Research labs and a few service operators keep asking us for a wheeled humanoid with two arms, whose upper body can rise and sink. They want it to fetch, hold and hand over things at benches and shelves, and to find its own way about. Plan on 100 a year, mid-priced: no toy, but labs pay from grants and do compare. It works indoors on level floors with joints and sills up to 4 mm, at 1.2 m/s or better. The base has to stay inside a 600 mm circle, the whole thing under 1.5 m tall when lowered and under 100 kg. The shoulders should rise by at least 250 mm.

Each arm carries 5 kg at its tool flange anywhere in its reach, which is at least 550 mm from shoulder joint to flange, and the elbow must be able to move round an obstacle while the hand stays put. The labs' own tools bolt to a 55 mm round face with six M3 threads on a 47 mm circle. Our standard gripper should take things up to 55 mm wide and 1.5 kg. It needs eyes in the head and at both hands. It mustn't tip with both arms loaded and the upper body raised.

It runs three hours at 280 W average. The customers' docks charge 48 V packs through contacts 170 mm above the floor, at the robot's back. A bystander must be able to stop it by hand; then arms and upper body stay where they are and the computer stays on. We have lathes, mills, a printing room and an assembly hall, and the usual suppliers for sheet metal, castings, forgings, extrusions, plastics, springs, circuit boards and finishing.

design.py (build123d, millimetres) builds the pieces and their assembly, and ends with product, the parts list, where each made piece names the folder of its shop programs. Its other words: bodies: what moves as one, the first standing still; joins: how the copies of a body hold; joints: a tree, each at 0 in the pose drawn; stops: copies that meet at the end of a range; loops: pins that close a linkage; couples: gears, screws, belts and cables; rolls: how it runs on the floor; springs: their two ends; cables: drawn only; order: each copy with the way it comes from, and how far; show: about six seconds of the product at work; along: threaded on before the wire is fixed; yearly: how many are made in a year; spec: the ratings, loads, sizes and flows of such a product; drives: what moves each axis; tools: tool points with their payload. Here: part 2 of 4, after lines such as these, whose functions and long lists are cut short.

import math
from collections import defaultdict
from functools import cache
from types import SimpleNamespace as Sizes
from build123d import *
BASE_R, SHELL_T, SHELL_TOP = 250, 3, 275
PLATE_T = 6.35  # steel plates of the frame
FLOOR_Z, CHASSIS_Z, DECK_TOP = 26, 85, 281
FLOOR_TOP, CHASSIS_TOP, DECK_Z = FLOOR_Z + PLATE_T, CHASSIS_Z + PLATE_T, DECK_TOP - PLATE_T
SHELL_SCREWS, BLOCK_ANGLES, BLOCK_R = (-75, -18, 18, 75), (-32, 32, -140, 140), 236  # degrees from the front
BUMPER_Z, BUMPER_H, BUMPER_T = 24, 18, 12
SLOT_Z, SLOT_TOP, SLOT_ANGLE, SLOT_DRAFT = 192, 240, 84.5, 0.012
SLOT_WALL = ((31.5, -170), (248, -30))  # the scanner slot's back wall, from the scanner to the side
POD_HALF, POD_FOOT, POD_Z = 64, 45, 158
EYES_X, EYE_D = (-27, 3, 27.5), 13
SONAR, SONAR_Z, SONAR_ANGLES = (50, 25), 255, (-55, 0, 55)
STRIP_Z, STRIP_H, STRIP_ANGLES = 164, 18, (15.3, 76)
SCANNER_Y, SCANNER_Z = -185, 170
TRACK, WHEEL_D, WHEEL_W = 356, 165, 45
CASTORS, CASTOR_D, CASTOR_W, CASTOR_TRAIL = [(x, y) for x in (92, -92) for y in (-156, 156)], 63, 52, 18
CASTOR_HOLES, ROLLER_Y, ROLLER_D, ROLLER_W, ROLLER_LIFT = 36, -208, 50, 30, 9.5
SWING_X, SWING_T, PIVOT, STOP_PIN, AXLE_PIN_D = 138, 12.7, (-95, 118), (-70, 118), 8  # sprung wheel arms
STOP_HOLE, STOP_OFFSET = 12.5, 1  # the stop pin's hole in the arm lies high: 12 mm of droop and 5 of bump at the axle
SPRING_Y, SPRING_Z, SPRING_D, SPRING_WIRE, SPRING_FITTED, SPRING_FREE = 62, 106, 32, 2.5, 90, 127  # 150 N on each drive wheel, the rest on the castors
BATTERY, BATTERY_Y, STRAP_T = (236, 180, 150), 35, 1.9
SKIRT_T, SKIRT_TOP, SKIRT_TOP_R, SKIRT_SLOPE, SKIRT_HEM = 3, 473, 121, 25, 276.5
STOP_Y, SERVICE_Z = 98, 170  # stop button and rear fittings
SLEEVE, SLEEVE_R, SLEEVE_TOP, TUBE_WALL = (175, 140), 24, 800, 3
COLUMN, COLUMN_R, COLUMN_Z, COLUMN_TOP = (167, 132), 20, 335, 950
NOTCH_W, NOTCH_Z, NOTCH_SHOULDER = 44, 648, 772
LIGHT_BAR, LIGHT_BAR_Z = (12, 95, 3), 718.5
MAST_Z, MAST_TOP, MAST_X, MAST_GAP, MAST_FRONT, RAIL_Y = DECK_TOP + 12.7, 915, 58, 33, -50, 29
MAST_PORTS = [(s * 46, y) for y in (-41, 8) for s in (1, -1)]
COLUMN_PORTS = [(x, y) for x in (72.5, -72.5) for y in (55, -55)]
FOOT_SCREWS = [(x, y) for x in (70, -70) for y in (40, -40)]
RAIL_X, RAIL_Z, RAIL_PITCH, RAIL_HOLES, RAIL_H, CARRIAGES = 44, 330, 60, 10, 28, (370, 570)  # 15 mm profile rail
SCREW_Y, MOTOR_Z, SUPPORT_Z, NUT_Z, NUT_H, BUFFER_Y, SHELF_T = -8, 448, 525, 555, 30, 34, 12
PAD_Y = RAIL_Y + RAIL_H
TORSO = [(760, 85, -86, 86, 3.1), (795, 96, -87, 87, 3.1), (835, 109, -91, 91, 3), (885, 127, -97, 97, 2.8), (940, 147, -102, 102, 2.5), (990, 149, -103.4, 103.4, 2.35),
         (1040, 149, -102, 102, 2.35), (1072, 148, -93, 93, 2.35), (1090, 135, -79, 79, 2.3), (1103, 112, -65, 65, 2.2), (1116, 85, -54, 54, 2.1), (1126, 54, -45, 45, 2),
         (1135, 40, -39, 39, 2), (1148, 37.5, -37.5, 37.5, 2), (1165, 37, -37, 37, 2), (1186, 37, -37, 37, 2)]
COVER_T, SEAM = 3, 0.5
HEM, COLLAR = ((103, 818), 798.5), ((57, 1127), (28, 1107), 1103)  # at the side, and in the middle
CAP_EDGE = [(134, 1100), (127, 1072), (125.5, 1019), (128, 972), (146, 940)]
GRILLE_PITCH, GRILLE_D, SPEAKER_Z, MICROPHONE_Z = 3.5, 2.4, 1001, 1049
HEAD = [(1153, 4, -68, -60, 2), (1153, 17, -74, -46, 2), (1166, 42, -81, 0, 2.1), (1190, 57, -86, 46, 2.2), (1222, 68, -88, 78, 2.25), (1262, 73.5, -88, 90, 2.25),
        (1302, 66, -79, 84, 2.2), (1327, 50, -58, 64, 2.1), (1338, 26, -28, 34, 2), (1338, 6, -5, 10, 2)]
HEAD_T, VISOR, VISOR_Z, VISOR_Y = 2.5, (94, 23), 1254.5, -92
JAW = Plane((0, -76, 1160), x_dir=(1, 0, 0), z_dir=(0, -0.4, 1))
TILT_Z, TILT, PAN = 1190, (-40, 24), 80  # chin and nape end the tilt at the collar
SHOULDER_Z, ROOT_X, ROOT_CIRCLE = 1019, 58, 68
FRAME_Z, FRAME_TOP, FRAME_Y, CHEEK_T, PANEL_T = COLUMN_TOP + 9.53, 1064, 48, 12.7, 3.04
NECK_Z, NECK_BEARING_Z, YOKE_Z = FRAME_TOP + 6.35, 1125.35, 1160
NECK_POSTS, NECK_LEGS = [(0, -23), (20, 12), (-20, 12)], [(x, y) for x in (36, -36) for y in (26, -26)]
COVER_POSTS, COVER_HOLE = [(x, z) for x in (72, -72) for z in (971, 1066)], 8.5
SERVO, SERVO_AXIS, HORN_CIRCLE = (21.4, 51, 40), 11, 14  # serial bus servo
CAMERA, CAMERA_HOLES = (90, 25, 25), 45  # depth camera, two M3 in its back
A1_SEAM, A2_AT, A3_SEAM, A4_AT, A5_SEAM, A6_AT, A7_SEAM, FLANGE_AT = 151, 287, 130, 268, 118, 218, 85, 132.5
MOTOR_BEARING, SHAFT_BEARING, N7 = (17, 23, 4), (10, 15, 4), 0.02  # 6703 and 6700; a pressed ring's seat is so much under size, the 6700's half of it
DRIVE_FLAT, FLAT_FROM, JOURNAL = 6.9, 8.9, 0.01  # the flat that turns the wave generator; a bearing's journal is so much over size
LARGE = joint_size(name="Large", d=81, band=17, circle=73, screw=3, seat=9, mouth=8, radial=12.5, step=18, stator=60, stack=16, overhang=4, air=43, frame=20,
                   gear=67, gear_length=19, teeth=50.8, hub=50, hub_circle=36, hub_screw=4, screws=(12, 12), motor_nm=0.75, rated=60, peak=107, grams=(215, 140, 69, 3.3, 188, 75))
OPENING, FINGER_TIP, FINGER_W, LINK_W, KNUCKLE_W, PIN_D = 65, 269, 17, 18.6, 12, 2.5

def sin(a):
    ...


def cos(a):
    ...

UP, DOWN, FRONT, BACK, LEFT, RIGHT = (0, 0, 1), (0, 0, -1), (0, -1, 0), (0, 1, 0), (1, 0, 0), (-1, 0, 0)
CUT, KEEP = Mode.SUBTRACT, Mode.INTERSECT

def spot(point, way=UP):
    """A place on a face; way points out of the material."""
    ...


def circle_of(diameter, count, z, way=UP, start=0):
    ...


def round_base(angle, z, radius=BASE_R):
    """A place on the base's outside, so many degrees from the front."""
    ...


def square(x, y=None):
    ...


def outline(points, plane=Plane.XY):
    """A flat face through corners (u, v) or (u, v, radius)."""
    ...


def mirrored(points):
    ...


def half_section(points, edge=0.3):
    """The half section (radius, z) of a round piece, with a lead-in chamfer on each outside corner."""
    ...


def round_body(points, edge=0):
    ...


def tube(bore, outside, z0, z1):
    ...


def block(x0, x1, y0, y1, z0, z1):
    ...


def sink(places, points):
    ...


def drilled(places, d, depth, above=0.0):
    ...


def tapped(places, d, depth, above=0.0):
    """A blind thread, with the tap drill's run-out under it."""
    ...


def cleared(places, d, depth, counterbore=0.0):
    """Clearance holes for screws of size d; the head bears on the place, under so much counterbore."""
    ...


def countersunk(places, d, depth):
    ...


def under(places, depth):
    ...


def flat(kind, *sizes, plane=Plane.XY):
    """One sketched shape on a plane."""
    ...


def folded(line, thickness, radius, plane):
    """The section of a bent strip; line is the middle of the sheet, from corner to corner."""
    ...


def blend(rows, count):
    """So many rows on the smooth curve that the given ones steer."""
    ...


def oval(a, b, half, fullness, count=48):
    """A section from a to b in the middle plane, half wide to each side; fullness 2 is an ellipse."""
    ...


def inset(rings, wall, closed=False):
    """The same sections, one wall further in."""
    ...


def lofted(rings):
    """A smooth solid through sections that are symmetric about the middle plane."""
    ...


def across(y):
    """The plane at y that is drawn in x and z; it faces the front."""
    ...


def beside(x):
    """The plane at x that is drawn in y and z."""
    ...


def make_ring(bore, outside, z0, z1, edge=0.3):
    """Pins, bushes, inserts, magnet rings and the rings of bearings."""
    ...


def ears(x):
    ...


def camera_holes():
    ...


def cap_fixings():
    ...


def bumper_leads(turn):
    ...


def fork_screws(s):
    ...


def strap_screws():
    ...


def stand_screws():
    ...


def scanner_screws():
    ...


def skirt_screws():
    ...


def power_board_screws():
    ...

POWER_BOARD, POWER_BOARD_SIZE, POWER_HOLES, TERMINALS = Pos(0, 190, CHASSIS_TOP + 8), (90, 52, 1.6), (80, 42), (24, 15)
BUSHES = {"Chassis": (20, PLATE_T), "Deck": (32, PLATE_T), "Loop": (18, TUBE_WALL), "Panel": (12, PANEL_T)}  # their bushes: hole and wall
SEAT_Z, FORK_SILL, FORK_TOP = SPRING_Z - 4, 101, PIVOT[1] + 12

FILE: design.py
@cache
def make_wheel_arm():
    with BuildPart() as arm:
        extrude(outline([(PIVOT[0] - 11, PIVOT[1] - 11.5, 10), (-58, PIVOT[1] - 11.5, 10), (-16, 62, 18), (16, 62, 18), (42, 80, 10), (SPRING_Y + 15, 80, 4), (SPRING_Y + 15, SEAT_Z, 2), (30, SEAT_Z, 10),
                         (-55, FORK_TOP, 30), (PIVOT[0] - 11, FORK_TOP, 10)], beside(-SWING_T / 2)), SWING_T)
        with BuildSketch(beside(-SWING_T / 2)):
            with Locations((0, WHEEL_D / 2)):  # the hub motor's shaft has two flats
                Circle(8.1)
                Rectangle(17, 14.2, mode=KEEP)
        extrude(amount=SWING_T, mode=CUT)
        drilled([spot((SWING_T / 2, *PIVOT), LEFT)], 12, SWING_T)
        drilled([spot((SWING_T / 2, STOP_PIN[0], STOP_PIN[1] + STOP_OFFSET), LEFT)], STOP_HOLE, SWING_T)
        tapped([spot((0, SPRING_Y, SEAT_Z))], 6, 12)
    return arm.part


@cache
def make_wheel_fork():
    gap = SWING_T / 2 + 0.15
    with BuildPart() as fork:
        extrude(outline([(PIVOT[0] - 17, CHASSIS_TOP), (STOP_PIN[0] + 8, CHASSIS_TOP), (STOP_PIN[0] + 8, FORK_TOP), (PIVOT[0] - 17, FORK_TOP)], beside(-15)), 30)
        add(block(-gap, gap, -120, -50, FORK_SILL, FORK_TOP), mode=CUT)
        drilled([spot((15, *p), LEFT) for p in (PIVOT, STOP_PIN)], AXLE_PIN_D - 0.02, 30)
        drilled([Pos(-SWING_X, 0, PLATE_T) * p for p in fork_screws(1)], 6, FORK_SILL - CHASSIS_TOP)
    return fork.part


SPRING_BORE = SPRING_D - 2 * SPRING_WIRE


@cache
def make_spring_seat():
    with BuildPart() as cup:
        revolve(half_section([(3.3, 0), (SPRING_D / 2, 0), (SPRING_D / 2, 4), (SPRING_BORE / 2 - 0.5, 4), (SPRING_BORE / 2 - 0.5, 10), (3.3, 10)], 0.5), Axis.Z)
    return cup.part


@cache
def make_spring_post():
    high = DECK_Z - SPRING_Z - SPRING_FITTED
    with BuildPart() as post:
        revolve(half_section([(0, -14), (SPRING_BORE / 2 - 0.5, -14), (SPRING_BORE / 2 - 0.5, 0), (SPRING_D / 2, 0), (SPRING_D / 2, high), (0, high)], 0.5), Axis.Z)
        tapped([spot((0, 0, high))], 6, 15.5)
    return post.part


def make_wheel_spring():
    return make_ring(SPRING_BORE, SPRING_D, 0, SPRING_FITTED, 0)


@cache
def make_hub_stator():
    """Along z, the wheel's middle on z = 0 and the shaft toward -z."""
    shoulder = SWING_X + SWING_T / 2 - TRACK / 2
    with BuildPart() as stator:
        revolve(half_section([(0, 14), (55, 14), (55, -14), (12.5, -14), (12.5, shoulder), (8, shoulder), (8, shoulder - 24), (3, shoulder - 24), (3, -10), (0, -10)], 0.5), Axis.Z)
        add([block(s * 7, s * 9, -9, 9, shoulder - 24, shoulder) for s in (1, -1)], mode=CUT)
    return stator.part


@cache
def make_hub_wheel():
    r, w = WHEEL_D / 2, WHEEL_W / 2
    with BuildPart() as wheel:
        with BuildSketch(Plane.XZ):
            with BuildLine():
                Polyline((r - 6, w), (62, w), (60, w - 3), (0, w - 1), (0, 14.1), (55.5, 14.1), (55.5, -14.1), (12.55, -14.1), (12.55, 1 - w), (60, 3 - w), (62, -w), (r - 6, -w))
                ThreePointArc((r - 6, -w), (r, 0), (r - 6, w))
            make_face()
        revolve(axis=Axis.Z)
    return wheel.part


def castor_plate():
    extrude(flat(RectangleRounded, CASTOR_HOLES + 12, CASTOR_HOLES + 12, 5), -4)
    cleared([spot((x, y, 0)) for x, y in square(CASTOR_HOLES)], 5, 4)


@cache
def make_castor_mount():
    with BuildPart() as mount:
        castor_plate()
        revolve(half_section([(0, -2), (17, -2), (17, -9), (4, -9), (4, -17), (6, -17), (6, -19), (0, -19)]), Axis.Z)
    return mount.part


CASTOR_AXLE = Location(Plane((0, CASTOR_TRAIL, CASTOR_D / 2 - CHASSIS_Z), z_dir=LEFT))


@cache
def make_castor_hood():
    with BuildPart() as hood:
        add(CASTOR_AXLE * round_body(tube(0, 44, -12, 12)))
        extrude(outline([(-14, -9.05), (14, -9.05), (CASTOR_TRAIL + 18, -45), (0, -55), (-14, -24)], beside(-12)), 24)
        add([CASTOR_AXLE * round_body(tube(0, 8.1, -13, 13)), round_body([(0, 0), (4.05, 0), (4.05, -16.9), (6.2, -16.9), (6.2, -19.2), (0, -19.2)])], mode=CUT)
    return hood.part


@cache
def make_castor_wheels():
    r, w = CASTOR_D / 2, CASTOR_W / 2
    with BuildPart() as wheels:
        revolve(outline([(0, -w), (r, -w, 3), (r, -12.2, 3), (4, -12.2), (4, 12.2), (r, 12.2, 3), (r, w, 3), (0, w)], Plane.XZ), Axis.Z)
    return wheels.part


ROLLER_AXLE = Location(Plane((0, 0, ROLLER_LIFT + ROLLER_D / 2 - CHASSIS_Z), z_dir=LEFT))


@cache
def make_roller_fork():
    z = ROLLER_AXLE.position.Z
    with BuildPart() as fork:
        castor_plate()
        extrude([outline([(-12, -2), (12, -2), (7, z - 7, 5), (-7, z - 7, 5)], beside(x)) for x in (ROLLER_W / 2 + 0.2, -ROLLER_W / 2 - 2.7)], 2.5)
        add(ROLLER_AXLE * round_body(tube(0, 8, -17, 17)))
    return fork.part


@cache
def make_roller():
    with BuildPart() as roller:
        revolve(outline([(4.05, -ROLLER_W / 2), (ROLLER_D / 2, -ROLLER_W / 2, 4), (ROLLER_D / 2, ROLLER_W / 2, 4), (4.05, ROLLER_W / 2)], Plane.XZ), Axis.Z)
    return roller.part


@cache
def make_battery():
    with BuildPart() as battery:
        extrude(flat(RectangleRounded, *BATTERY[:2], 8), BATTERY[2])
        chamfer(battery.edges().group_by(Axis.Z)[-1], 3)
        add([block(s * (STRAP_W / 2 + 0.3), s * (STRAP_W / 2 + 6), -70, 70, BATTERY[2], BATTERY[2] + 3) for s in (1, -1)])  # ribs beside the strap
        add(block(-85, -55, BATTERY[1] / 2, BATTERY[1] / 2 + 8, 100, 116))  # keyed socket
    return battery.part


STRAP_Y, STRAP_FOOT = BATTERY[1] / 2 + STRAP_T / 2 + 0.3, CHASSIS_TOP + STRAP_T / 2
STRAP_LINE = [(BATTERY_Y + y, z) for y, z in mirrored([(-STRAP_Y - 23, STRAP_FOOT), (-STRAP_Y, STRAP_FOOT), (-STRAP_Y, STRAP_FOOT + BATTERY[2])])]
STAND_LINE = [(SCANNER_Y + 60, STRAP_FOOT), (SCANNER_Y + 37, STRAP_FOOT), (SCANNER_Y + 37, SCANNER_Z - STRAP_T / 2), (SCANNER_Y - 30, SCANNER_Z - STRAP_T / 2)]
STRAP_W, STAND_W, BEND_R = 70, 60, 2


@cache
def make_battery_strap():
    with BuildPart() as strap:
        extrude(folded(STRAP_LINE, STRAP_T, BEND_R, beside(-STRAP_W / 2)), STRAP_W)
        cleared(strap_screws(), 5, STRAP_T)
    return strap.part


@cache
def make_scanner_stand():
    with BuildPart() as stand:
        extrude(folded(STAND_LINE, STRAP_T, BEND_R, beside(-STAND_W / 2)), STAND_W)
        cleared(stand_screws(), 4, STRAP_T)
        cleared(scanner_screws(), 3, STRAP_T)
    return stand.part


@cache
def make_scanner():
    with BuildPart() as scanner:
        extrude(flat(RectangleRounded, 60, 60, 4), 35)
        revolve(half_section([(0, 35), (22, 35), (22, 62), (0, 62)], 2), Axis.Z)
        drilled([spot((x, y, 0), DOWN) for x, y in square(44)], 3, 6)
    return scanner.part


@cache
def make_power_board():
    with BuildPart() as board:
        extrude(flat(RectangleRounded, *POWER_BOARD_SIZE[:2], 2), POWER_BOARD_SIZE[2])
        drilled([POWER_BOARD.inverse() * p for p in power_board_screws()], 3.2, POWER_BOARD_SIZE[2])
    return board.part


@cache
def make_standoff(d, flats, length, stud):
    with BuildPart() as standoff:
        extrude(flat(RegularPolygon, flats / 2, 6, False), length)
        revolve(half_section(tube(0, d, -stud, 0.5)), Axis.Z)
        drilled([spot((0, 0, length))], d, min(length - 2, 2.5 * d))
    return standoff.part


@cache
def make_nut(d, flats, high):
    with BuildPart() as nut:
        extrude(flat(RegularPolygon, flats / 2, 6, False), high)
        drilled([spot((0, 0, high))], d, high)
    return nut.part


# Base covers


def arc_band(inner, outer, z0, z1, a0, a1):
    """A piece of a hoop, between two angles from the front."""
    return Solid.revolve(Rot(0, 0, a0 - 90) * half_section(tube(2 * inner, 2 * outer, z0, z1), 0), a1 - a0, Axis.Z)


def through_shell(face, at):
    return Solid.extrude(at * Pos(0, 0, 2) * face, Plane(at).z_dir * -16)


def strip_shape(s, inner, outer, grow=0.0):
    """A light strip, or its opening; the end toward the middle leans."""
    (first, last), turn = STRIP_ANGLES, math.degrees(grow / BASE_R)
    strip = arc_band(inner, outer, STRIP_Z - grow, STRIP_Z + STRIP_H + grow, *sorted((s * (first - 1), s * (last + turn))))
    nose = outline([(-s * 20, -12), (-s * grow, -12), (-s * grow, -3), (s * (7 - grow), 10 + grow), (-s * 20, 10 + grow)])
    return strip.cut(through_shell(nose, round_base(s * first, STRIP_Z + STRIP_H / 2)))


def pod_front(grow=0.0):
    return outline(mirrored([(POD_FOOT + grow, POD_Z - grow), (POD_HALF + grow, SLOT_Z - grow / 2), (POD_HALF + grow, SLOT_Z + 1)]), across(-BASE_R - 2))


@cache
def make_front_shell():
    with BuildPart() as shell:
        add(arc_band(BASE_R - SHELL_T, BASE_R, FLOOR_Z - 1, SHELL_TOP, -89.95, 89.95))
        add([arc_band(BASE_R - 6, BASE_R + 1, SLOT_Z, SLOT_TOP, -SLOT_ANGLE, SLOT_ANGLE), *[strip_shape(s, BASE_R - 6, BASE_R + 1, 0.15) for s in (1, -1)],
             *[through_shell(flat(SlotOverall, SONAR[0] + 0.3, SONAR[1] + 0.3), round_base(a, SONAR_Z)) for a in SONAR_ANGLES]], mode=CUT)
        add(pod_opening(0.15), mode=CUT)
        drilled(bumper_leads(0), 5, SHELL_T + 0.1)
    return shell.part


def pod_opening(grow):
    """Its edges are square to the shell, as the laser leaves them."""
    corners = [(v.X, v.Z) for v in pod_front(grow).wire().order_edges() for v in [v @ 0]]
    ring = lambda r: Wire.make_polygon([(x * r / (BASE_R - 1.5), -r * math.sqrt(1 - (POD_HALF / BASE_R) ** 2), z) for x, z in corners])
    return Solid.make_loft([ring(BASE_R - 14), ring(BASE_R + 14)], ruled=True)


REAR_FITTINGS = {"Main switch": (205, (34, 22), "rocker switch 48 V DC 30 A in a bezel"), "Service panel": (155, (70, 24), "panel with Ethernet, HDMI and two USB sockets"),
                 "Charging contacts": (180, (84, 24), "docking contact block, two poles, 58 V 15 A")}  # angle, face


@cache
def make_rear_shell():
    with BuildPart() as shell:
        add(arc_band(BASE_R - SHELL_T, BASE_R, FLOOR_Z - 1, SHELL_TOP, 90.05, 269.95))
        add([fitting_shape(w, h, 0.15, BASE_R - 6, BASE_R + 1).moved(Rot(0, 0, a) * Pos(0, 0, SERVICE_Z)) for a, (w, h), _ in REAR_FITTINGS.values()], mode=CUT)
        add([arc_band(BASE_R - 6, BASE_R + 1, 210, 246, a - 0.5, a + 0.5) for a in range(160, 201, 2)], mode=CUT)  # vents
        drilled(bumper_leads(180), 5, SHELL_T + 0.1)
    return shell.part


def fitting_shape(w, h, grow, inner, outer):
    half = math.degrees((w / 2 + grow) / BASE_R)
    return arc_band(inner, outer, -h / 2 - grow, h / 2 + grow, -half, half)


@cache
def make_rear_fitting(w, h):
    with BuildPart() as fitting:
        add([fitting_shape(w, h, 0, BASE_R - 18, BASE_R) & block(-0.493 * w, 0.493 * w, -BASE_R, 0, -h, h), fitting_shape(w, h, 4, BASE_R - SHELL_T - 2, BASE_R - SHELL_T - 0.05)])
        add([block(s * 2, s * (w / 2 - 5), -BASE_R - 1, 2 - BASE_R, 5 - h / 2, h / 2 - 5) for s in (1, -1)], mode=CUT)
    return fitting.part


@cache
def make_sonar():
    with BuildPart() as sonar:
        add(through_shell(flat(SlotOverall, *SONAR), round_base(0, 0)))
        add(arc_band(BASE_R - 20, BASE_R, -20, 20, -10, 10), mode=KEEP)
        add(fitting_shape(SONAR[0], SONAR[1] - 5, 4, BASE_R - SHELL_T - 2, BASE_R - SHELL_T - 0.05))
    return sonar.part


def light_strip(s):
    with BuildPart() as strip:
        add(strip_shape(s, BASE_R - SHELL_T, BASE_R))
    return strip.part


@cache
def make_left_light_strip(): return light_strip(1)
@cache
def make_right_light_strip(): return light_strip(-1)


@cache
def make_led_strip():
    half = (STRIP_ANGLES[1] - STRIP_ANGLES[0]) / 2 - 2
    with BuildPart() as strip:
        add(arc_band(BASE_R - SHELL_T - 3, BASE_R - SHELL_T - 0.05, STRIP_Z - 3, STRIP_Z + STRIP_H + 3, -half, half))
    return strip.part


def wall_frame(s):
    """Along the scanner slot's back wall: z runs toward the side, x up or down, y out of the base."""
    (x0, y0), (x1, y1) = SLOT_WALL
    return Location(Plane((s * x0, y0, 0), x_dir=(0, 0, s), z_dir=(s * (x1 - x0), y1 - y0, 0)))


def slot_floor(y):
    return SLOT_Z + 5 + SLOT_DRAFT * (y + BASE_R)


@cache
def slot_lining():
    """Floor, ceiling and back wall of the scanner slot, with their chamfers and the flanges that are bonded behind the shell."""
    (x0, y0), (x1, y1) = SLOT_WALL
    inner, rise, middle = BASE_R - SHELL_T - 0.05, (y1 - y0) / (x1 - x0), SLOT_Z + SLOT_TOP + 1
    wedge = lambda back, z0, z1: Solid.extrude(outline(mirrored([(0, y0 - rise * x0 + back), (260, y0 + rise * (260 - x0) + back), (260, -260)])).moved(Pos(0, 0, z0)), (0, 0, z1 - z0))
    gap = lambda grow: Solid.extrude(outline([(-260, slot_floor(-260) - grow), (0, slot_floor(0) - grow), (0, middle - slot_floor(0) + grow), (-260, middle - slot_floor(-260) + grow)], beside(-270)), (540, 0, 0))
    with BuildPart() as lining:
        add(round_body(tube(0, 2 * inner, SLOT_Z - 6, SLOT_TOP + 0.4)))
        add(arc_band(inner - 1, BASE_R, SLOT_Z + 0.2, SLOT_TOP - 0.2, 0.1 - SLOT_ANGLE, SLOT_ANGLE - 0.1))
        add(wedge(3.5, 150, 250), mode=KEEP)
        add(round_body(tube(0, 2 * inner - 14, 150, 250)).cut(gap(2.5)), mode=CUT)
        flare = round_body([(BASE_R + 1, SLOT_Z - 0.5), (BASE_R + 1, SLOT_TOP + 0.5), (BASE_R - 9, SLOT_TOP - 9.5), (BASE_R - 9, SLOT_Z + 9.5)])
        add([wedge(0, 150, 250) & gap(0), wedge(0, 150, 250) & flare], mode=CUT)
    return lining.part


SLOT_WINDOW, SLOT_VENT = (196, 217, 76, 22), (174, 232, 40, 3)  # middle x and z, width along the wall, height


def on_wall(s, x, z):
    (x0, y0), (x1, y1) = SLOT_WALL
    return Location(Plane((s * x, y0 + (y1 - y0) * (x - x0) / (x1 - x0), z), x_dir=(x1 - x0, s * (y1 - y0), 0), z_dir=(s * (y1 - y0), x0 - x1, 0)))


def slot_liner(s):
    x, z, w, h = SLOT_VENT if s > 0 else SLOT_WINDOW
    opening = Solid.extrude(on_wall(s, x, z) * Pos(0, 0, 0.3) * flat(RectangleRounded, w + 0.2, h + 0.2, min(3, h / 3)), Plane(on_wall(s, x, z)).z_dir * -4)
    with BuildPart() as liner:
        add(wall_frame(s).inverse() * (slot_lining() & block(s * (POD_HALF + 0.3), s * 270, -270, 0, 150, 250)).cut(opening))
    return liner.part


@cache
def make_left_slot_liner(): return slot_liner(1)
@cache
def make_right_slot_liner(): return slot_liner(-1)


@cache
def make_slot_window():
    with BuildPart() as window:
        extrude(flat(RectangleRounded, *SLOT_WINDOW[2:], 3), 3)
    return window.part


def eyes():
    return [spot((x, -242.5, 168.7), (0, -15, 13)) for x in EYES_X]


@cache
def make_sensor_pod():
    recess = lambda y, top, foot, z: outline(mirrored([(foot, z), (top, SLOT_Z + 10)]), across(y))
    with BuildPart() as pod:
        add(Solid.extrude(pod_front(-0.3), (0, 24, 0)) & round_body(tube(0, 2 * BASE_R - 0.1, 150, SLOT_Z + 0.35)))
        add(arc_band(BASE_R - 22, BASE_R - SHELL_T - 0.05, POD_Z - 4, SLOT_Z + 4, -14, 14))
        add(slot_lining() & block(-POD_HALF, POD_HALF, -270, 0, 150, 250))
        loft([recess(-237, 57, 38, 175), recess(-252, 76, 44, 157.7)], ruled=True, mode=CUT)
        add([block(-31.5, 31.5, SCANNER_Y - 31.5, 0, 150, 206.5), block(-25, 25, SCANNER_Y - 25, 0, 150, 235)], mode=CUT)
        sink(eyes(), [(0, 0.5), (EYE_D / 2 + 0.1, 0.5), (EYE_D / 2 + 0.1, -6), (2, -6), (2, -24), (0, -24)])
    return pod.part


@cache
def make_shell_block():
    with BuildPart() as lug:
        add(block(BLOCK_R - 7, BASE_R, -12, 12, DECK_Z - 16, DECK_Z))
        add(round_body(tube(0, 2 * (BASE_R - SHELL_T - 0.05), 0, 300)), mode=KEEP)
        drilled([spot((BLOCK_R, 0, DECK_Z))], 4, 9)
    return lug.part


BUMPER_PINS = [round_base(a, 0, BASE_R + 4) for a in (-87, 87)]


@cache
def make_bumper():
    with BuildPart() as bumper:
        section = outline([(BASE_R + 0.05, BUMPER_Z), (BASE_R + BUMPER_T, BUMPER_Z, 5), (BASE_R + BUMPER_T, BUMPER_Z + BUMPER_H, 5), (BASE_R + 0.05, BUMPER_Z + BUMPER_H)], Plane.XZ)
        revolve(Rot(0, 0, 180.05) * section, Axis.Z, 179.9)
        drilled([spot(p.position + (0, 0, BUMPER_Z + BUMPER_H)) for p in BUMPER_PINS], 3, BUMPER_H)
    return bumper.part


def skirt_line(wall, top=SKIRT_TOP):
    """The skirt's half section from the hem up, so far under its outside."""
    run, shift = sin(SKIRT_SLOPE) / cos(SKIRT_SLOPE), wall / cos(SKIRT_SLOPE)
    flange = DECK_TOP + SKIRT_T - wall
    cone = lambda z: SKIRT_TOP_R + (top - z) * run - shift
    return [(BASE_R - wall + 0.35, SKIRT_HEM - 5), (BASE_R - wall - 0.3 + wall * 0.05, flange, 5 - wall), (cone(flange), flange, 24 + wall), (cone(top - wall), top - wall, 5 - wall), (0, top - wall)]


def skirt_solid(wall, bottom):
    """All that lies under the skirt's outside, or under its inside, with the flare round the column."""
    level = lambda z, grow: flat(RectangleRounded, SLEEVE[0] + 2 * grow, SLEEVE[1] + 2 * grow, SLEEVE_R + grow, plane=Plane.XY.offset(z))
    line = skirt_line(wall)
    cone = Solid.revolve(outline([(0, bottom), (line[0][0] + 0.05 * (line[0][1] - bottom), bottom), *line[1:]], Plane.XZ), 360, Axis.Z)
    flare = [level(SKIRT_TOP + 8 - (8 + wall) * cos(a) - (0.5 if a < 15 else 0), 9.4 - (8 + wall) * sin(a)).wire() for a in (14, 30, 45, 60, 75)]
    return cone.fuse(Solid.make_loft(flare, ruled=True))


@cache
def make_skirt():
    with BuildPart() as skirt:
        add(skirt_solid(0, SKIRT_HEM))
        add(skirt_solid(SKIRT_T, SKIRT_HEM - 2), mode=CUT)
        extrude(flat(RectangleRounded, SLEEVE[0] + 1, SLEEVE[1] + 1, SLEEVE_R + 0.5, plane=Plane.XY.offset(SKIRT_TOP - 10)), 30, mode=CUT)
        drilled([spot((0, STOP_Y, SKIRT_TOP))], 22.5, SKIRT_T + 1)  # 22 mm panel hole
        countersunk(skirt_screws(), 3, SKIRT_T)
    return skirt.part


@cache
def make_stop_button():
    with BuildPart() as button:
        revolve(outline([(0, -14), (11, -14), (11, 0), (14.75, 0), (14.75, 11), (10, 11), (10, 20), (20, 20), (20, 39, 10), (0, 39)], Plane.XZ), Axis.Z)
    return button.part


@cache
def make_stop_contacts():
    with BuildPart() as contacts:
        revolve(half_section([(11, 0), (14.5, 0), (14.5, -14), (0, -14), (0, -11.05), (11, -11.05)]), Axis.Z)
        add(block(-19, 19, -10, 10, -44, -13))
    return contacts.part


# Column and lift

PLATE_SCREWS = (20, -20)


def sleeve_screws():
    return [spot((x, s * SLEEVE[1] / 2, (DECK_TOP + MAST_Z) / 2), (0, s, 0)) for x in (40, -40) for s in (1, -1)]


def shelf_screws(top):
    return [spot((x, MAST_FRONT, top - SHELF_T / 2), FRONT) for x in PLATE_SCREWS]


def shelf_pins():
    """They carry the lift's thrust from the bearing shelf into the spars of the mast."""
    return [spot((s * MAST_X, 18, SUPPORT_Z - SHELF_T / 2), (s, 0, 0)) for s in (1, -1)]


def rail_screws(s):
    return [spot((s * RAIL_X, RAIL_Y + 9.7, RAIL_Z + 15 + k * RAIL_PITCH), BACK) for k in range(RAIL_HOLES)]


def carriage_screws():
    return [spot((s * RAIL_X + u, COLUMN[1] / 2 - 4.2, z + v), BACK) for s in (1, -1) for z in CARRIAGES for u, v in square(26)]


def bracket_screws():
    return [spot((u, COLUMN[1] / 2 - 5.2, NUT_Z + NUT_H / 2 + v), BACK) for u, v in square(34, 16)]


def nut_screws():
    return [Pos(0, SCREW_Y, 0) * p for p in circle_of(38, 4, NUT_Z - 10, DOWN, 45)]


def support_screws():
    return [Pos(0, SCREW_Y, 0) * p for p in circle_of(44, 4, SUPPORT_Z + 8, UP, 45)]


def motor_screws():
    return [Pos(0, SCREW_Y, 0) * p for p in circle_of(70, 4, MOTOR_Z + SHELF_T, UP, 45)]


@cache
def make_mast_foot():
    with BuildPart() as foot:
        extrude(flat(RectangleRounded, SLEEVE[0] - 2 * TUBE_WALL - 0.6, SLEEVE[1] - 2 * TUBE_WALL - 0.04, SLEEVE_R - TUBE_WALL + 1, plane=Plane.XY.offset(DECK_TOP)), MAST_Z - DECK_TOP)
        cleared([spot((x, y, MAST_Z)) for x, y in FOOT_SCREWS], 6, MAST_Z - DECK_TOP)
        cleared([spot((x, y, DECK_TOP + 8.2), DOWN) for x, y in MAST_PORTS], 8, 5, 8.2)
        tapped(under(sleeve_screws(), TUBE_WALL + 0.02), 4, 8.5)
    return foot.part


CLIP_T, CLIP_Y, CLIP_Z, LOOP_X, LOOP_Y, LOOP_D = 2, -27, (470, 820), 64, 40, 6  # the cable loops beside the mast


def clip_screws():
    return [Location(Plane((s * (MAST_X + CLIP_T), CLIP_Y, z), x_dir=FRONT, z_dir=(s, 0, 0))) for s in (1, -1) for z in CLIP_Z]


@cache
def make_cable_bush(hole, wall):
    r = hole / 2 + 0.03
    with BuildPart() as bush:
        revolve(half_section([(r - 1, -wall), (r, -wall), (r, 0), (r + 1.2, 0), (r + 1.2, 1), (r - 1, 1)]), Axis.Z)
    return bush.part


@cache
def make_cable_clip():
    eye = Plane((LOOP_Y + CLIP_Y, -5, LOOP_X - MAST_X - CLIP_T), z_dir=BACK)
    with BuildPart() as clip:
        add([block(-5, LOOP_Y + CLIP_Y, -5, 5, -CLIP_T, 0), Solid.make_cylinder(LOOP_D / 2 + 2, 10, eye)])
        add(Solid.make_cylinder(LOOP_D / 2 + 0.15, 10, eye), mode=CUT)
        cleared([spot((0, 0, 0))], 4, CLIP_T)
    return clip.part


def mast_section(z=0.0):
    """Two closed spars that carry the rails, joined by a front wall."""
    plane = Plane.XY.offset(z)
    body = outline(mirrored([(MAST_X, MAST_FRONT, 4), (MAST_X, RAIL_Y, 1), (MAST_GAP, RAIL_Y, 1), (MAST_GAP, MAST_FRONT + 5, 1)]), plane)
    voids = [outline([(s * x, y, 3) for x, y in ((MAST_GAP + 4, -32), (MAST_X - 4, -32), (MAST_X - 4, -1), (MAST_GAP + 4, -1))], plane) for s in (1, -1)]
    return body.cut(*voids).face()


@cache
def make_mast():
    with BuildPart() as mast:
        extrude(mast_section(MAST_Z), MAST_TOP - MAST_Z)
        tapped([spot((x, y, MAST_Z), DOWN) for x, y in MAST_PORTS], 8, 22.5)
        tapped([spot((x, y, MAST_TOP)) for x, y in MAST_PORTS], 6, 12.5)
        tapped(under(rail_screws(1) + rail_screws(-1), 9.7), 4, 7.5)
        cleared(shelf_screws(MOTOR_Z + SHELF_T) + shelf_screws(SUPPORT_Z), 6, 5)
        drilled(shelf_pins(), 5.98, MAST_X - MAST_GAP)
        drilled(under(clip_screws(), CLIP_T), 4, 4)
    return mast.part


def shelf(top, back):
    extrude(outline(mirrored([(MAST_GAP - 0.2, MAST_FRONT + 5, 2), (MAST_GAP - 0.2, RAIL_Y - 3, 2), *([(22, RAIL_Y - 3, 4), (12, back, 4)] if back else [])]), Plane.XY.offset(top)), -SHELF_T)
    tapped(under(shelf_screws(top), 5), 6, 8.5)


@cache
def make_motor_shelf():
    with BuildPart() as plate:
        shelf(MOTOR_Z + SHELF_T, 0)
        drilled([spot((0, SCREW_Y, MOTOR_Z + SHELF_T))], 50.04, SHELF_T)  # pilot of a 60 mm servo flange
        cleared(motor_screws(), 4, SHELF_T)
    return plate.part


@cache
def make_bearing_shelf():
    with BuildPart() as plate:
        shelf(SUPPORT_Z, BUFFER_Y + 10)
        drilled([spot((0, SCREW_Y, SUPPORT_Z))], 36.04, SHELF_T)  # FK12 support unit
        drilled([*under(support_screws(), 8), spot((0, BUFFER_Y, SUPPORT_Z))], 4, SHELF_T)
        drilled(shelf_pins(), 6.02, MAST_X)
    return plate.part


@cache
def make_mast_cap():
    top = MAST_TOP + SHELF_T
    with BuildPart() as cap:
        extrude(outline(mirrored([(MAST_X, MAST_FRONT, 4), (MAST_X, RAIL_Y - 6, 4), (22, RAIL_Y - 6, 4), (12, BUFFER_Y + 10, 4)]), Plane.XY.offset(MAST_TOP)), SHELF_T)
        sink([spot((0, SCREW_Y, MAST_TOP), DOWN)], [(0, 0), (13 - N7 / 2, 0), (13 - N7 / 2, -9), (9, -9), (9, -SHELF_T), (0, -SHELF_T)])  # 6000 bearing
        cleared([spot((x, y, top)) for x, y in MAST_PORTS], 6, SHELF_T)
        drilled([spot((0, BUFFER_Y, top))], 4, SHELF_T)
    return cap.part


@cache
def make_nut_bracket():
    with BuildPart() as bracket:
        extrude(outline(mirrored([(24, SCREW_Y - 24, 6), (24, PAD_Y, 1)]), Plane.XY.offset(NUT_Z)), NUT_H)
        drilled([spot((0, SCREW_Y, NUT_Z + NUT_H))], 28.04, NUT_H)
        tapped(under(nut_screws(), 10), 5, 11.5)
        tapped(under(bracket_screws(), COLUMN[1] / 2 - 5.2 - PAD_Y), 5, 13.5)
    return bracket.part


def column_section(z=0.0):
    """A tube with a thick back for the carriages and a screw port in each corner."""
    plane, (x, y) = Plane.XY.offset(z), (COLUMN[0] / 2 - TUBE_WALL, COLUMN[1] / 2 - TUBE_WALL)
    inside = outline(mirrored([(66, -y, 2), (66, -49, 5), (x, -49, 2), (x, 49, 2), (66, 49, 5), (66, PAD_Y, 2)]), plane)
    return flat(RectangleRounded, *COLUMN, COLUMN_R, plane=plane).cut(inside).face()


@cache
def make_inner_column():
    with BuildPart() as column:
        extrude(column_section(COLUMN_Z), COLUMN_TOP - COLUMN_Z)
        tapped([spot((x, y, COLUMN_TOP)) for x, y in COLUMN_PORTS], 6, 17)
        cleared(carriage_screws(), 4, 5, 4.2)
        cleared(bracket_screws(), 5, 4, 5.2)
        drilled([spot((0, -COLUMN[1] / 2, LIGHT_BAR_Z + 35), FRONT)], 4, TUBE_WALL)
    return column.part


def notch(grow=0.0):
    x, top = NOTCH_W / 2, SLEEVE[0] / 2 - 3
    slope = (SLEEVE_TOP - NOTCH_SHOULDER) / (top - x)
    return mirrored([(x, NOTCH_Z, 10), (x, NOTCH_SHOULDER, 10), (top + 10, SLEEVE_TOP + 10 * slope)])


def sleeve_section(z=0.0):
    plane = Plane.XY.offset(z)
    return flat(RectangleRounded, *SLEEVE, SLEEVE_R, plane=plane).cut(flat(RectangleRounded, *[v - 2 * TUBE_WALL for v in SLEEVE], SLEEVE_R - TUBE_WALL, plane=plane)).face()

NOTCH_CHAMFER = 2.2
SLEEVE_WAY_Z = 313  # cable holes
SLEEVE_WAYS = [spot((SLEEVE[0] / 2, 33, SLEEVE_WAY_Z), LEFT), *[spot((s * LOOP_X, -SLEEVE[1] / 2, SLEEVE_WAY_Z), FRONT) for s in (1, -1)]]


@cache
def make_sleeve():
    front = -SLEEVE[1] / 2
    with BuildPart() as sleeve:
        extrude(sleeve_section(DECK_TOP + 1), SLEEVE_TOP - DECK_TOP - 1)
        extrude(outline(notch(), across(front - 1)), -SLEEVE_R - 1, mode=CUT)
        edge = outline(notch(), across(front + NOTCH_CHAMFER)).wire()
        add(Solid.make_loft([edge, edge.offset_2d(NOTCH_CHAMFER + 0.5, Kind.INTERSECTION).moved(Pos(0, -NOTCH_CHAMFER - 0.5, 0))], ruled=True), mode=CUT)
        cleared(sleeve_screws(), 4, TUBE_WALL)
        drilled(SLEEVE_WAYS, BUSHES["Loop"][0], 2 * TUBE_WALL)
    return sleeve.part


@cache
def make_light_bar():
    with BuildPart() as light:
        extrude(flat(RectangleRounded, *LIGHT_BAR[:2], 2), LIGHT_BAR[2] + 1)
        chamfer(light.edges().group_by(Axis.Z)[-1], 1)
    return light.part


@cache
def make_rail():
    """Along z, its underside on y = 0."""
    with BuildPart() as rail:
        extrude(outline(mirrored([(7.5, 0), (7.5, 4), (5.5, 6), (5.5, 9), (7.5, 11), (7.5, 15)])), 30 + (RAIL_HOLES - 1) * RAIL_PITCH + 5)
        cleared([Pos(-RAIL_X, -RAIL_Y, -RAIL_Z) * p for p in rail_screws(1)], 4, 9.7, 5.3)
    return rail.part


@cache
def make_carriage():
    with BuildPart() as carriage:
        add([block(-17, 17, 4.3, RAIL_H, -19.7, 19.7), block(-16.5, 16.5, 4.8, RAIL_H - 1, -30.7, 30.7)])
        extrude(outline(mirrored([(7.55, 0), (7.55, 4.05), (5.55, 6.05), (5.55, 8.95), (7.55, 10.95), (7.55, 15.3)])), 31, both=True, mode=CUT)
        drilled([spot((u, RAIL_H, v), BACK) for u, v in square(26)], 4, 6)
    return carriage.part


SHOULDER_AT = SUPPORT_Z + 16


@cache
def make_ball_screw():
    with BuildPart() as screw:
        revolve(half_section([(0, SHOULDER_AT - 51), (5, SHOULDER_AT - 51), (5, SHOULDER_AT - 36), (6, SHOULDER_AT - 36), (6, SHOULDER_AT), (8, SHOULDER_AT), (8, MAST_TOP - 2),
                              (5 + JOURNAL / 2, MAST_TOP - 2), (5 + JOURNAL / 2, MAST_TOP + 10), (0, MAST_TOP + 10)]), Axis.Z)
    return screw.part


@cache
def make_ball_nut():
    with BuildPart() as nut:
        revolve(half_section([(8.05, NUT_Z - 10), (24, NUT_Z - 10), (24, NUT_Z), (14, NUT_Z), (14, NUT_Z + 40), (8.05, NUT_Z + 40)]), Axis.Z)
        add(block(-25, 25, -20, 20, 0, 1000), mode=KEEP)
        cleared([Pos(0, -SCREW_Y, 0) * p for p in nut_screws()], 5, 10)
    return nut.part


@cache
def make_support_housing():
    with BuildPart() as housing:
        revolve(half_section([(9.05, SUPPORT_Z - 11), (18, SUPPORT_Z - 11), (18, SUPPORT_Z), (27, SUPPORT_Z), (27, SUPPORT_Z + 12), (9.05, SUPPORT_Z + 12)]), Axis.Z)
        add(block(-22, 22, -22, 22, 0, 1000), mode=KEEP)
        cleared([Pos(0, -SCREW_Y, 0) * p for p in support_screws()], 4, 8, 4)
    return housing.part


@cache
def make_support_core():
    """The inner rings of the pair of bearings, with their collars and lock nut."""
    with BuildPart() as core:
        revolve(half_section([(6, SUPPORT_Z - 19), (10.5, SUPPORT_Z - 19), (10.5, SUPPORT_Z - 11.05), (9, SUPPORT_Z - 11.05), (9, SUPPORT_Z + 12.05), (10.5, SUPPORT_Z + 12.05), (10.5, SHOULDER_AT), (6, SHOULDER_AT)]), Axis.Z)
    return core.part


@cache
def make_lift_motor():
    with BuildPart() as motor:
        extrude(outline([(x, y, 6) for x, y in ((30, 30), (-30, 30), (-30, -30), (30, -30))], Plane.XY.offset(MOTOR_Z)), -142)
        revolve(half_section(tube(0, 50, MOTOR_Z - 1, MOTOR_Z + 3)), Axis.Z)
        add(block(-10, 10, 30, 40, MOTOR_Z - 135, MOTOR_Z - 110))  # keyed socket
        drilled([spot((0, 0, MOTOR_Z + 3))], 14.1, 30)
        drilled(circle_of(70, 4, MOTOR_Z, UP, 45), 4, 10)
    return motor.part


def coupling_screws():
    return [spot((0, 15, MOTOR_Z + z), BACK) for z in (25.5, 48.5)]


@cache
def make_coupling():
    low = MOTOR_Z + 20
    with BuildPart() as coupling:
        revolve(half_section([(7, low), (16, low), (16, low + 11), (12, low + 11), (12, low + 23), (16, low + 23), (16, low + 34), (5, low + 34), (5, low + 20), (7, low + 20)]), Axis.Z)
        drilled(under(coupling_screws(), -1), 4, 12)
    return coupling.part


@cache
def make_buffer():
    with BuildPart() as buffer:
        revolve(half_section([(0, -10), (2, -10), (2, 0), (7.5, 0), (7.5, NUT_Z - SUPPORT_Z), (0, NUT_Z - SUPPORT_Z)]), Axis.Z)
    return buffer.part


# Torso

CHEEK_X = ROOT_X - CHEEK_T / 2


def cheek_screws(s, top):
    return [spot((s * CHEEK_X, y, NECK_Z if top else COLUMN_TOP), UP if top else DOWN) for y in (-36, 0, 36)[:: 2 if top else 1]]


def panel_screws(side):
    return [spot((s * CHEEK_X, side * (FRAME_Y + PANEL_T), z), (0, side, 0)) for s in (1, -1) for z in (978, 1050)]


def cover_screws(side):
    return [spot((x, FRAME_Y + PANEL_T + 4 if side > 0 else -FRAME_Y, z), BACK) for x, z in COVER_POSTS]


def upright(x, y, z, side):
    return Location(Plane((x, side * y, z), x_dir=LEFT, z_dir=(0, side, 0)))


CONTROLLER, CONTROLLERS, HUB, HUB_AT = (64, 44, 26), [upright(0, FRAME_Y + PANEL_T, z, 1) for z in (992, 1040)], (56, 30, 14), upright(0, -FRAME_Y, 1014, 1) * Rot(0, 0, 90)


@cache
def make_torso_plate():
    with BuildPart() as plate:
        with BuildSketch(Plane.XY.offset(COLUMN_TOP)):
            RectangleRounded(*COLUMN, COLUMN_R)
            RectangleRounded(70, 60, 10, mode=CUT)
            with Locations((LOOP_X + 6, LOOP_Y - 4), (-LOOP_X - 6, LOOP_Y - 4)):
                Circle(7, mode=CUT)
        extrude(amount=FRAME_Z - COLUMN_TOP)
        countersunk([spot((x, y, FRAME_Z)) for x, y in COLUMN_PORTS], 6, 10)
        cleared(cheek_screws(1, False) + cheek_screws(-1, False), 6, 10)
    return plate.part


@cache
def make_shoulder_cheek():
    """Built as the left one; the right one is the same piece, turned round."""
    at = Location(Plane((ROOT_X, 0, SHOULDER_Z), x_dir=UP, z_dir=LEFT))
    with BuildPart() as cheek:
        add(block(ROOT_X - CHEEK_T, ROOT_X, -FRAME_Y, FRAME_Y, FRAME_Z, FRAME_TOP))
        drilled([at], 50.02, CHEEK_T)
        cleared([at * p for p in circle_of(ROOT_CIRCLE, 6, 0)], 6, CHEEK_T)
        tapped(under(cheek_screws(1, False), FRAME_Z - COLUMN_TOP), 6, 12.5)
        tapped(under(cheek_screws(1, True), NECK_Z - FRAME_TOP), 5, 11.5)
        tapped(under(panel_screws(1)[:2] + panel_screws(-1)[:2], PANEL_T), 4, 8.5)
    return cheek.part


def pan_servo_screws():
    return [spot((x, SERVO[1] / 2 - SERVO_AXIS + y, FRAME_TOP), DOWN) for x, y in square(14, 40)]


@cache
def make_neck_plate():
    with BuildPart() as plate:
        with BuildSketch(Plane.XY.offset(FRAME_TOP)):
            RectangleRounded(2 * ROOT_X, 2 * FRAME_Y, 4)
            with Locations((21, -10), (-21, -10)):
                Circle(7, mode=CUT)
        extrude(amount=NECK_Z - FRAME_TOP)
        cleared(cheek_screws(1, True) + cheek_screws(-1, True), 5, 7)
        cleared(pan_servo_screws(), 2.5, 7)
        drilled([spot((x, y, NECK_Z)) for x, y in NECK_POSTS], 4, 7)
        cleared([spot((x, y, NECK_Z)) for x, y in NECK_LEGS], 3, 7)
    return plate.part


def panel_ways(side):
    """Cable holes, by their bushes."""
    if side < 0:
        return {"Panel": [spot((27, -FRAME_Y, 1036), BACK)]}
    return {"Panel": [spot((x, FRAME_Y, 1016), FRONT) for x in (38, -38)], "Loop": [spot((x, FRAME_Y + PANEL_T, 992), BACK) for x in (67, -67)]}


def torso_panel(side):
    (low, high), x = sorted({z for _, z in COVER_POSTS}), COVER_POSTS[0][0] + 8
    with BuildPart() as panel:
        extrude(outline(mirrored([(x, low - 5, 4), (x, high + 7, 4)]), across(side * FRAME_Y)), -side * PANEL_T)
        cleared(panel_screws(side), 4, PANEL_T)
        drilled([spot((x, side * FRAME_Y, z), (0, -side, 0)) for x, z in COVER_POSTS], 3 if side > 0 else 3.4, PANEL_T)
        drilled([at * p for at in (CONTROLLERS if side > 0 else [HUB_AT]) for p in under(ears((CONTROLLER if side > 0 else HUB)[0]), 2)], 3, PANEL_T)
        for name, places in panel_ways(side).items():
            drilled(places, BUSHES[name][0], PANEL_T)
    return panel.part


@cache
def make_front_panel(): return torso_panel(-1)
@cache
def make_rear_panel(): return torso_panel(1)


def level_rings(rows, count):
    return [oval((front, z), (back, z), half, fullness, 64) for z, half, front, back, fullness in blend(rows, count)]


@cache
def torso(wall):
    rings = level_rings(TORSO, 61)
    return lofted(inset(rings, wall) if wall else rings)


@cache
def torso_wall():
    return torso(0).cut(torso(COVER_T).fuse(block(-60, 60, -60, 60, 700, 770), round_body(tube(0, 60, 1180, 1200))))


def cap_edge(s, shift=0.0):
    return Edge.make_spline([(s * (x + shift), z) for x, z in CAP_EDGE])


def collar_edge(shift=0.0):
    (x0, z0), (x1, z1), dip = COLLAR
    return Edge.make_spline([(x, z + shift) for x, z in ((-x0 - 9, z0 + 6.5), (-x0, z0), (-x1, z1), (0, dip), (x1, z1), (x0, z0), (x0 + 9, z0 + 6.5))])


def closed(*items):
    """The face inside edges and corners that follow each other, seen from the front."""
    edges, ends = [], [(i @ 0, i @ 1) if isinstance(i, Edge) else (Vector(i), Vector(i)) for i in items]
    for k, item in enumerate(items):
        edges += [item] * isinstance(item, Edge) + [Edge.make_line(ends[k][1], ends[(k + 1) % len(items)][0])]
    return Plane.XZ * Face(Wire(edges))


@cache
def chest_trim():
    """The trim line of chest and back, seen from the front."""
    (x, z), middle = HEM
    hem = Edge.make_three_point_arc((x + 12, z + 4.9), (0, middle), (-x - 12, z + 4.9))
    return closed(collar_edge(), (CAP_EDGE[0][0], 1134), cap_edge(1), (160, 925), hem, (-160, 925), Edge.make_spline([(-x, z) for x, z in CAP_EDGE[::-1]]), (-CAP_EDGE[0][0], 1134))


def grille():
    speaker = [(i, k, SPEAKER_Z) for i in range(-9, 10) for k in range(-5, 6) if abs(i) < 9 or abs(k) < 5]
    strips = [(s * (i + shift), k, MICROPHONE_Z) for s in (1, -1) for first, count, shift in ((0, 9, 0.5), (11, 6, 0.4)) for i in range(first, first + count) for k in (-1, 0, 1)]
    return [(i * GRILLE_PITCH, z + k * GRILLE_PITCH) for i, k, z in speaker + strips]


def torso_shell(side):
    with BuildPart() as shell:
        add(torso_wall())
        add(Solid.extrude(chest_trim().moved(Pos(0, side * SEAM / 2, 0)), (0, side * 120, 0)), mode=KEEP)
        if side < 0:
            drilled([spot((x, -110, z), FRONT) for x, z in grille()], GRILLE_D, 30)
        else:
            drilled([spot((x, 110, z), BACK) for x, z in COVER_POSTS], COVER_HOLE, 50)
    return shell.part


@cache
def make_chest(): return torso_shell(-1)
@cache
def make_back(): return torso_shell(1)


SPEAKER_AT, MICROPHONES_AT = upright(0, 88, SPEAKER_Z, -1), upright(0, 84, MICROPHONE_Z, -1)


def cover_bracket(side):
    """Four posts that are bonded into the cover, tied by a frame."""
    (low, high), x, y = sorted({z for _, z in COVER_POSTS}), COVER_POSTS[0][0], FRAME_Y + PANEL_T
    with BuildPart() as bracket:
        add([upright(u, y + 4, z, side) * round_body([(0, -4), (5, -4), (5, 0), (11, 8), (11, 60), (0, 60)] if side > 0 else [(0, -4), (5, -4), (5, 6), (11, 14), (11, 60), (0, 60)]) for u, z in COVER_POSTS])
        add([block(s * (x - 2), s * (x + 2), side * (y + 10), side * (y + 22), low, high) for s in (1, -1)] + [block(-x, x, side * (y + 10), side * (y + 22), z - 1.5, z + 1.5) for z in (low - 3, high + 3)])
        if side < 0:  # a board for the loudspeaker and the microphones
            add([block(-x, x, -y - 19, -y - 22, low, high), SPEAKER_AT * block(-37, 37, -22, 22, -16, 0), MICROPHONES_AT * block(-60, 60, -6, 6, -12, 0)])
            add([SPEAKER_AT * block(-32, 32, -17, 17, -20, 1), MICROPHONES_AT * block(-8, 8, -3, 3, -20, 1)], mode=CUT)
            drilled([upright(u, y, z, -1) * Rot(180, 0, 0) for u, z in COVER_POSTS], 2.3, 9)
        else:
            cleared(cover_screws(1), 3, 4, 60)
        add(torso(COVER_T + 0.1), mode=KEEP)
    return bracket.part


@cache
def make_chest_bracket(): return cover_bracket(-1)
@cache
def make_back_bracket(): return cover_bracket(1)


@cache
def make_loudspeaker():
    with BuildPart() as speaker:
        extrude(flat(RectangleRounded, 70, 40, 4), 3)
        loft([flat(RectangleRounded, 62, 32, 12), flat(RectangleRounded, 28, 24, 10, plane=Plane.XY.offset(-14))])
        loft([flat(RectangleRounded, 60, 30, 12, plane=Plane.XY.offset(3)), flat(RectangleRounded, 18, 14, 6, plane=Plane.XY.offset(-4))], mode=CUT)
    return speaker.part


@cache
def make_microphones():
    with BuildPart() as module:
        extrude(flat(RectangleRounded, 116, 12, 2), 1.6)
        add([Pos(x, 0, 0) * round_body(tube(0, 6, 1, 4)) for x in (-50, -17, 17, 50)])
    return module.part


@cache
def make_shoulder_cap():
    at, r = Location(Plane((A1_SEAM, 0, SHOULDER_Z), x_dir=UP, z_dir=LEFT)), LARGE.d / 2
    with BuildPart() as cap:
        add(torso(0.8) & Solid.extrude(closed(cap_edge(1, SEAM), (170, 930), (170, 1100)).moved(Pos(0, 120, 0)), (0, -240, 0)))
        add(torso(COVER_T + 0.1).cut(at * round_body(tube(0, 2 * r + 6, -45, 10))), mode=CUT)
        add(at * round_body(tube(0, 2 * r + 6, -41, -20)))
        add(at * round_body(tube(0, 2 * r + 0.2, -50, 10)), mode=CUT)
        cleared([at * p for p in under(cap_fixings(), -3.1)], 3, 4, 1)
    return cap.part


@cache
def make_neck_cover():
    with BuildPart() as neck:
        add([Pos(x, y, 0) * round_body(tube(0, 9, NECK_Z, 1135)) & torso(1.5) for x, y in NECK_LEGS])
        add(torso_wall() & Solid.extrude(closed(collar_edge(SEAM), (70, 1183), (-70, 1183)).moved(Pos(0, 120, 0)), (0, -240, 0)))
        drilled([spot((x, y, NECK_Z), DOWN) for x, y in NECK_LEGS], 2.3, 9)
    return neck.part


# Neck and head

PAN_SERVO = Pos(0, 0, NECK_Z + SERVO[2])
TILT_SERVO = Location(Plane((SERVO[2] / 2, 0, TILT_Z), x_dir=BACK, z_dir=LEFT))
HORN_T, YOKE_T, YOKE_W, YOKE_R = 3, 3.04, 24, 3.2
YOKE_X = SERVO[2] / 2 + HORN_T + YOKE_T / 2
YOKE_LINE = mirrored([(-YOKE_X, TILT_Z + 12), (-YOKE_X, YOKE_Z + YOKE_T / 2)])
SERVO_TOP, CAMERA_Y, FRAME_W = TILT_Z + SERVO[1] - SERVO_AXIS, VISOR_Y + 4.5 + CAMERA[2], 56
HEAD_LINE = [(14, SERVO_TOP + YOKE_T / 2), (CAMERA_Y + YOKE_T / 2, SERVO_TOP + YOKE_T / 2), (CAMERA_Y + YOKE_T / 2, 1302)]
HEAD_CAMERA = upright(0, -CAMERA_Y, VISOR_Z, -1)
FACE_POSTS, HEAD_POSTS = [(x, z) for x in (20, -20) for z in (1274, 1296)], [(x, z) for x, z in ((46, 1296), (52, 1222)) for x in (x, -x)]


def horn_screws(z, way=UP):
    return circle_of(HORN_CIRCLE, 4, z, way, 45)


def tilt_servo_screws():
    return [spot((x, y, SERVO_TOP + YOKE_T)) for x, y in square(28, 14)]


@cache
def make_servo_case():
    """Its output looks up, from z = 0; the long end points along y."""
    w, long, high = SERVO
    with BuildPart() as case:
        extrude(flat(RectangleRounded, w, long, 1.5, plane=Plane((0, long / 2 - SERVO_AXIS, 0))), -high)
        drilled([spot((0, 0, 0))], 6.06, high)
        drilled([PAN_SERVO.inverse() * p for p in under(pan_servo_screws(), NECK_Z - FRAME_TOP)], 2.5, 6)
        drilled([TILT_SERVO.inverse() * p for p in under(tilt_servo_screws(), YOKE_T)], 2.5, 6)
    return case.part


@cache
def make_servo_output(idler):
    high = SERVO[2]
    with BuildPart() as output:
        revolve(half_section([(0, HORN_T), (10, HORN_T), (10, 0.1), (3, 0.1), *([(3, -high - 0.1), (10, -high - 0.1), (10, -high - HORN_T), (0, -high - HORN_T)] if idler else [(3, -12), (0, -12)])]), Axis.Z)
        drilled(horn_screws(HORN_T) + (horn_screws(-high - HORN_T, DOWN) if idler else []), 2, HORN_T - 0.1)
    return output.part


PAN_HORN = NECK_Z + SERVO[2] + HORN_T
NECK_PIN = spot((0, 0, PAN_HORN + 7.5), LEFT)  # drilled and reamed through shaft and hub


@cache
def make_neck_hub():
    with BuildPart() as hub:
        revolve(half_section([(0, PAN_HORN), (10, PAN_HORN), (10, PAN_HORN + 2.5), (3.98, PAN_HORN + 2.5), (3.98, PAN_HORN + 10.5), (0, PAN_HORN + 10.5)]), Axis.Z)
        drilled([NECK_PIN], PIN_D - 0.02, 4, 4)
        cleared(horn_screws(PAN_HORN + 2.5), 2, 2.5)
    return hub.part


@cache
def make_neck_shaft():
    with BuildPart() as shaft:
        revolve(half_section([(4, PAN_HORN + 5), (7.505, PAN_HORN + 5), (7.505, NECK_BEARING_Z + 6.35), (8.7, NECK_BEARING_Z + 6.35), (8.7, NECK_BEARING_Z + 8), (11, NECK_BEARING_Z + 8), (11, YOKE_Z),
                              (0, YOKE_Z), (0, PAN_HORN + 11), (4, PAN_HORN + 11)]), Axis.Z)
        drilled([NECK_PIN], PIN_D - 0.02, 8, 8)
        tapped(horn_screws(YOKE_Z), 3, 7)
    return shaft.part


@cache
def make_neck_bearing_plate():
    top = NECK_BEARING_Z + 6.35
    with BuildPart() as plate:
        extrude(outline([(9, -30, 6), (9, -15, 4), (30, 12, 6), (22, 20, 6), (-22, 20, 6), (-30, 12, 6), (-9, -15, 4), (-9, -30, 6)], Plane.XY.offset(NECK_BEARING_Z)), 6.35)
        drilled([spot((0, 0, top))], 24 - N7, 6.35)  # 6802 bearing
        cleared([spot((x, y, top)) for x, y in NECK_POSTS], 4, 6.35)
    return plate.part


def yoke_screws(s):
    return [Location(Plane((0, 0, TILT_Z), x_dir=BACK, z_dir=(s, 0, 0))) * p for p in horn_screws(YOKE_X + YOKE_T / 2)]


@cache
def make_neck_yoke():
    with BuildPart() as yoke:
        extrude(folded(YOKE_LINE, YOKE_T, YOKE_R, across(YOKE_W / 2)), YOKE_W)
        cleared(horn_screws(YOKE_Z + YOKE_T), 3, YOKE_T)
        cleared(yoke_screws(1) + yoke_screws(-1), 2, YOKE_T)
    return yoke.part


def face_screws():
    return [spot((x, CAMERA_Y + YOKE_T, z), BACK) for x, z in FACE_POSTS]


@cache
def make_head_frame():
    with BuildPart() as frame:
        extrude(folded(HEAD_LINE, YOKE_T, YOKE_R, beside(-FRAME_W / 2)), FRAME_W)
        cleared(tilt_servo_screws(), 2.5, YOKE_T)
        cleared(face_screws() + [HEAD_CAMERA * p for p in under(camera_holes(), -YOKE_T)], 3, YOKE_T)
    return frame.part


@cache
def skull(wall):
    rings = level_rings(HEAD, 46)
    return lofted(inset(rings, wall, True) if wall else rings)


def neck_way():
    """The room that the neck takes in the head as it nods."""
    r, (back, front) = TORSO[-1][1] + 2.5, [sin(abs(a)) / cos(a) for a in TILT]
    section = lambda z, drop: flat(SlotOverall, 2 * r + drop * (front + back), 2 * r, 90, plane=Plane((0, drop * (back - front) / 2, z))).wire()
    return Solid.make_loft([section(TILT_Z + 14 - drop, drop + 1) for drop in (64, 0)], ruled=True)


def jaw_side(gap):
    return JAW * block(-100, 100, -60, 200, -80, gap)


def visor_plane(y, z=VISOR_Z):
    return Plane((0, y, z), x_dir=LEFT, z_dir=FRONT)


@cache
def make_face_shell():
    with BuildPart() as face:
        add(skull(0))
        loft([flat(SlotOverall, VISOR[0] + w, VISOR[1] + h, plane=visor_plane(VISOR_Y + y, VISOR_Z + up)) for y, w, h, up in ((0, 4, 4.5, 0.3), (3, 7, 9, 1.5), (9, 10, 17, 4.5), (20, 15, 32, 10), (40, 24, 52, 12))])
        add(skull(HEAD_T), mode=CUT)
        add([upright(x, -CAMERA_Y, z, -1) * round_body(tube(0, 8, 0, 40)) & skull(1) for x, z in FACE_POSTS] + [upright(x, 0.3, z, -1) * round_body(tube(0, 8, 0, 90)) & skull(1) for x, z in HEAD_POSTS])
        add([block(-100, 100, -SEAM / 2, 100, 1100, 1400), jaw_side(0.05), neck_way()], mode=CUT)
        extrude(flat(SlotOverall, VISOR[0] + 0.3, VISOR[1] + 0.3, plane=visor_plane(VISOR_Y)), -2.5, mode=CUT)
        extrude(flat(SlotOverall, VISOR[0] - 4, VISOR[1] - 4, plane=visor_plane(VISOR_Y)), -5, mode=CUT)
        extrude(flat(SlotOverall, CAMERA[0] + 1.5, CAMERA[1] + 1.5, plane=visor_plane(VISOR_Y + 4)), -30, mode=CUT)
        drilled([spot((x, CAMERA_Y, z), BACK) for x, z in FACE_POSTS] + [spot((x, -0.3, z), BACK) for x, z in HEAD_POSTS], 2.3, 9)
    return face.part


@cache
def make_jaw():
    with BuildPart() as jaw:
        add(skull(0) & jaw_side(0))
        add([skull(HEAD_T), block(-100, 100, -SEAM / 2, 100, 1100, 1400), neck_way()], mode=CUT)
    return jaw.part


def head_screws():
    return [spot((x, 2.7, z), BACK) for x, z in HEAD_POSTS]


@cache
def make_rear_head():
    with BuildPart() as rear:
        add(skull(0))
        add([skull(HEAD_T), block(-100, 100, -100, SEAM / 2, 1100, 1400), neck_way()], mode=CUT)
        add([upright(x, -0.3, z, 1) * round_body(tube(0, 10, 0, 90)) & skull(1) for x, z in HEAD_POSTS])
        cleared(head_screws(), 3, 4, 90)
    return rear.part


@cache
def make_visor():
    with BuildPart() as visor:
        extrude(flat(SlotOverall, *VISOR), 2)
    return visor.part


# Pieces

PIECES, PLACES, BODIES = {}, defaultdict(list), {"base": []}
JOINS, JOINT_LIST, STOPS, LOOPS, COUPLES, SPRINGS, DRIVES, TOOLS, WHEELS, CABLES = ([] for _ in range(10))
WHITE, GREY, DARK, BLUE = "#e6e9e6", "#5b5d62", "#4e4e50", "#213240"


def made(material, finish, *names):
    PIECES.update({name: {"folder": name.lower().replace(" ", "_"), "material": material, "finish": finish} for name in names})


def bought(name, sold_as, finish=None, grams=None, threads=None, material=None):
    PIECES[name] = {key: value for key, value in dict(bought=sold_as, finish=finish, grams=grams, threads=threads, material=material).items() if value}


def xyz(v):
    return [round(c, 6) + 0.0 for c in Vector(v)]


def point(frame, *p):
    return xyz((frame * Pos(*p)).position)


def heading(frame, way):
    return xyz((frame * Pos(*way)).position - frame.position)
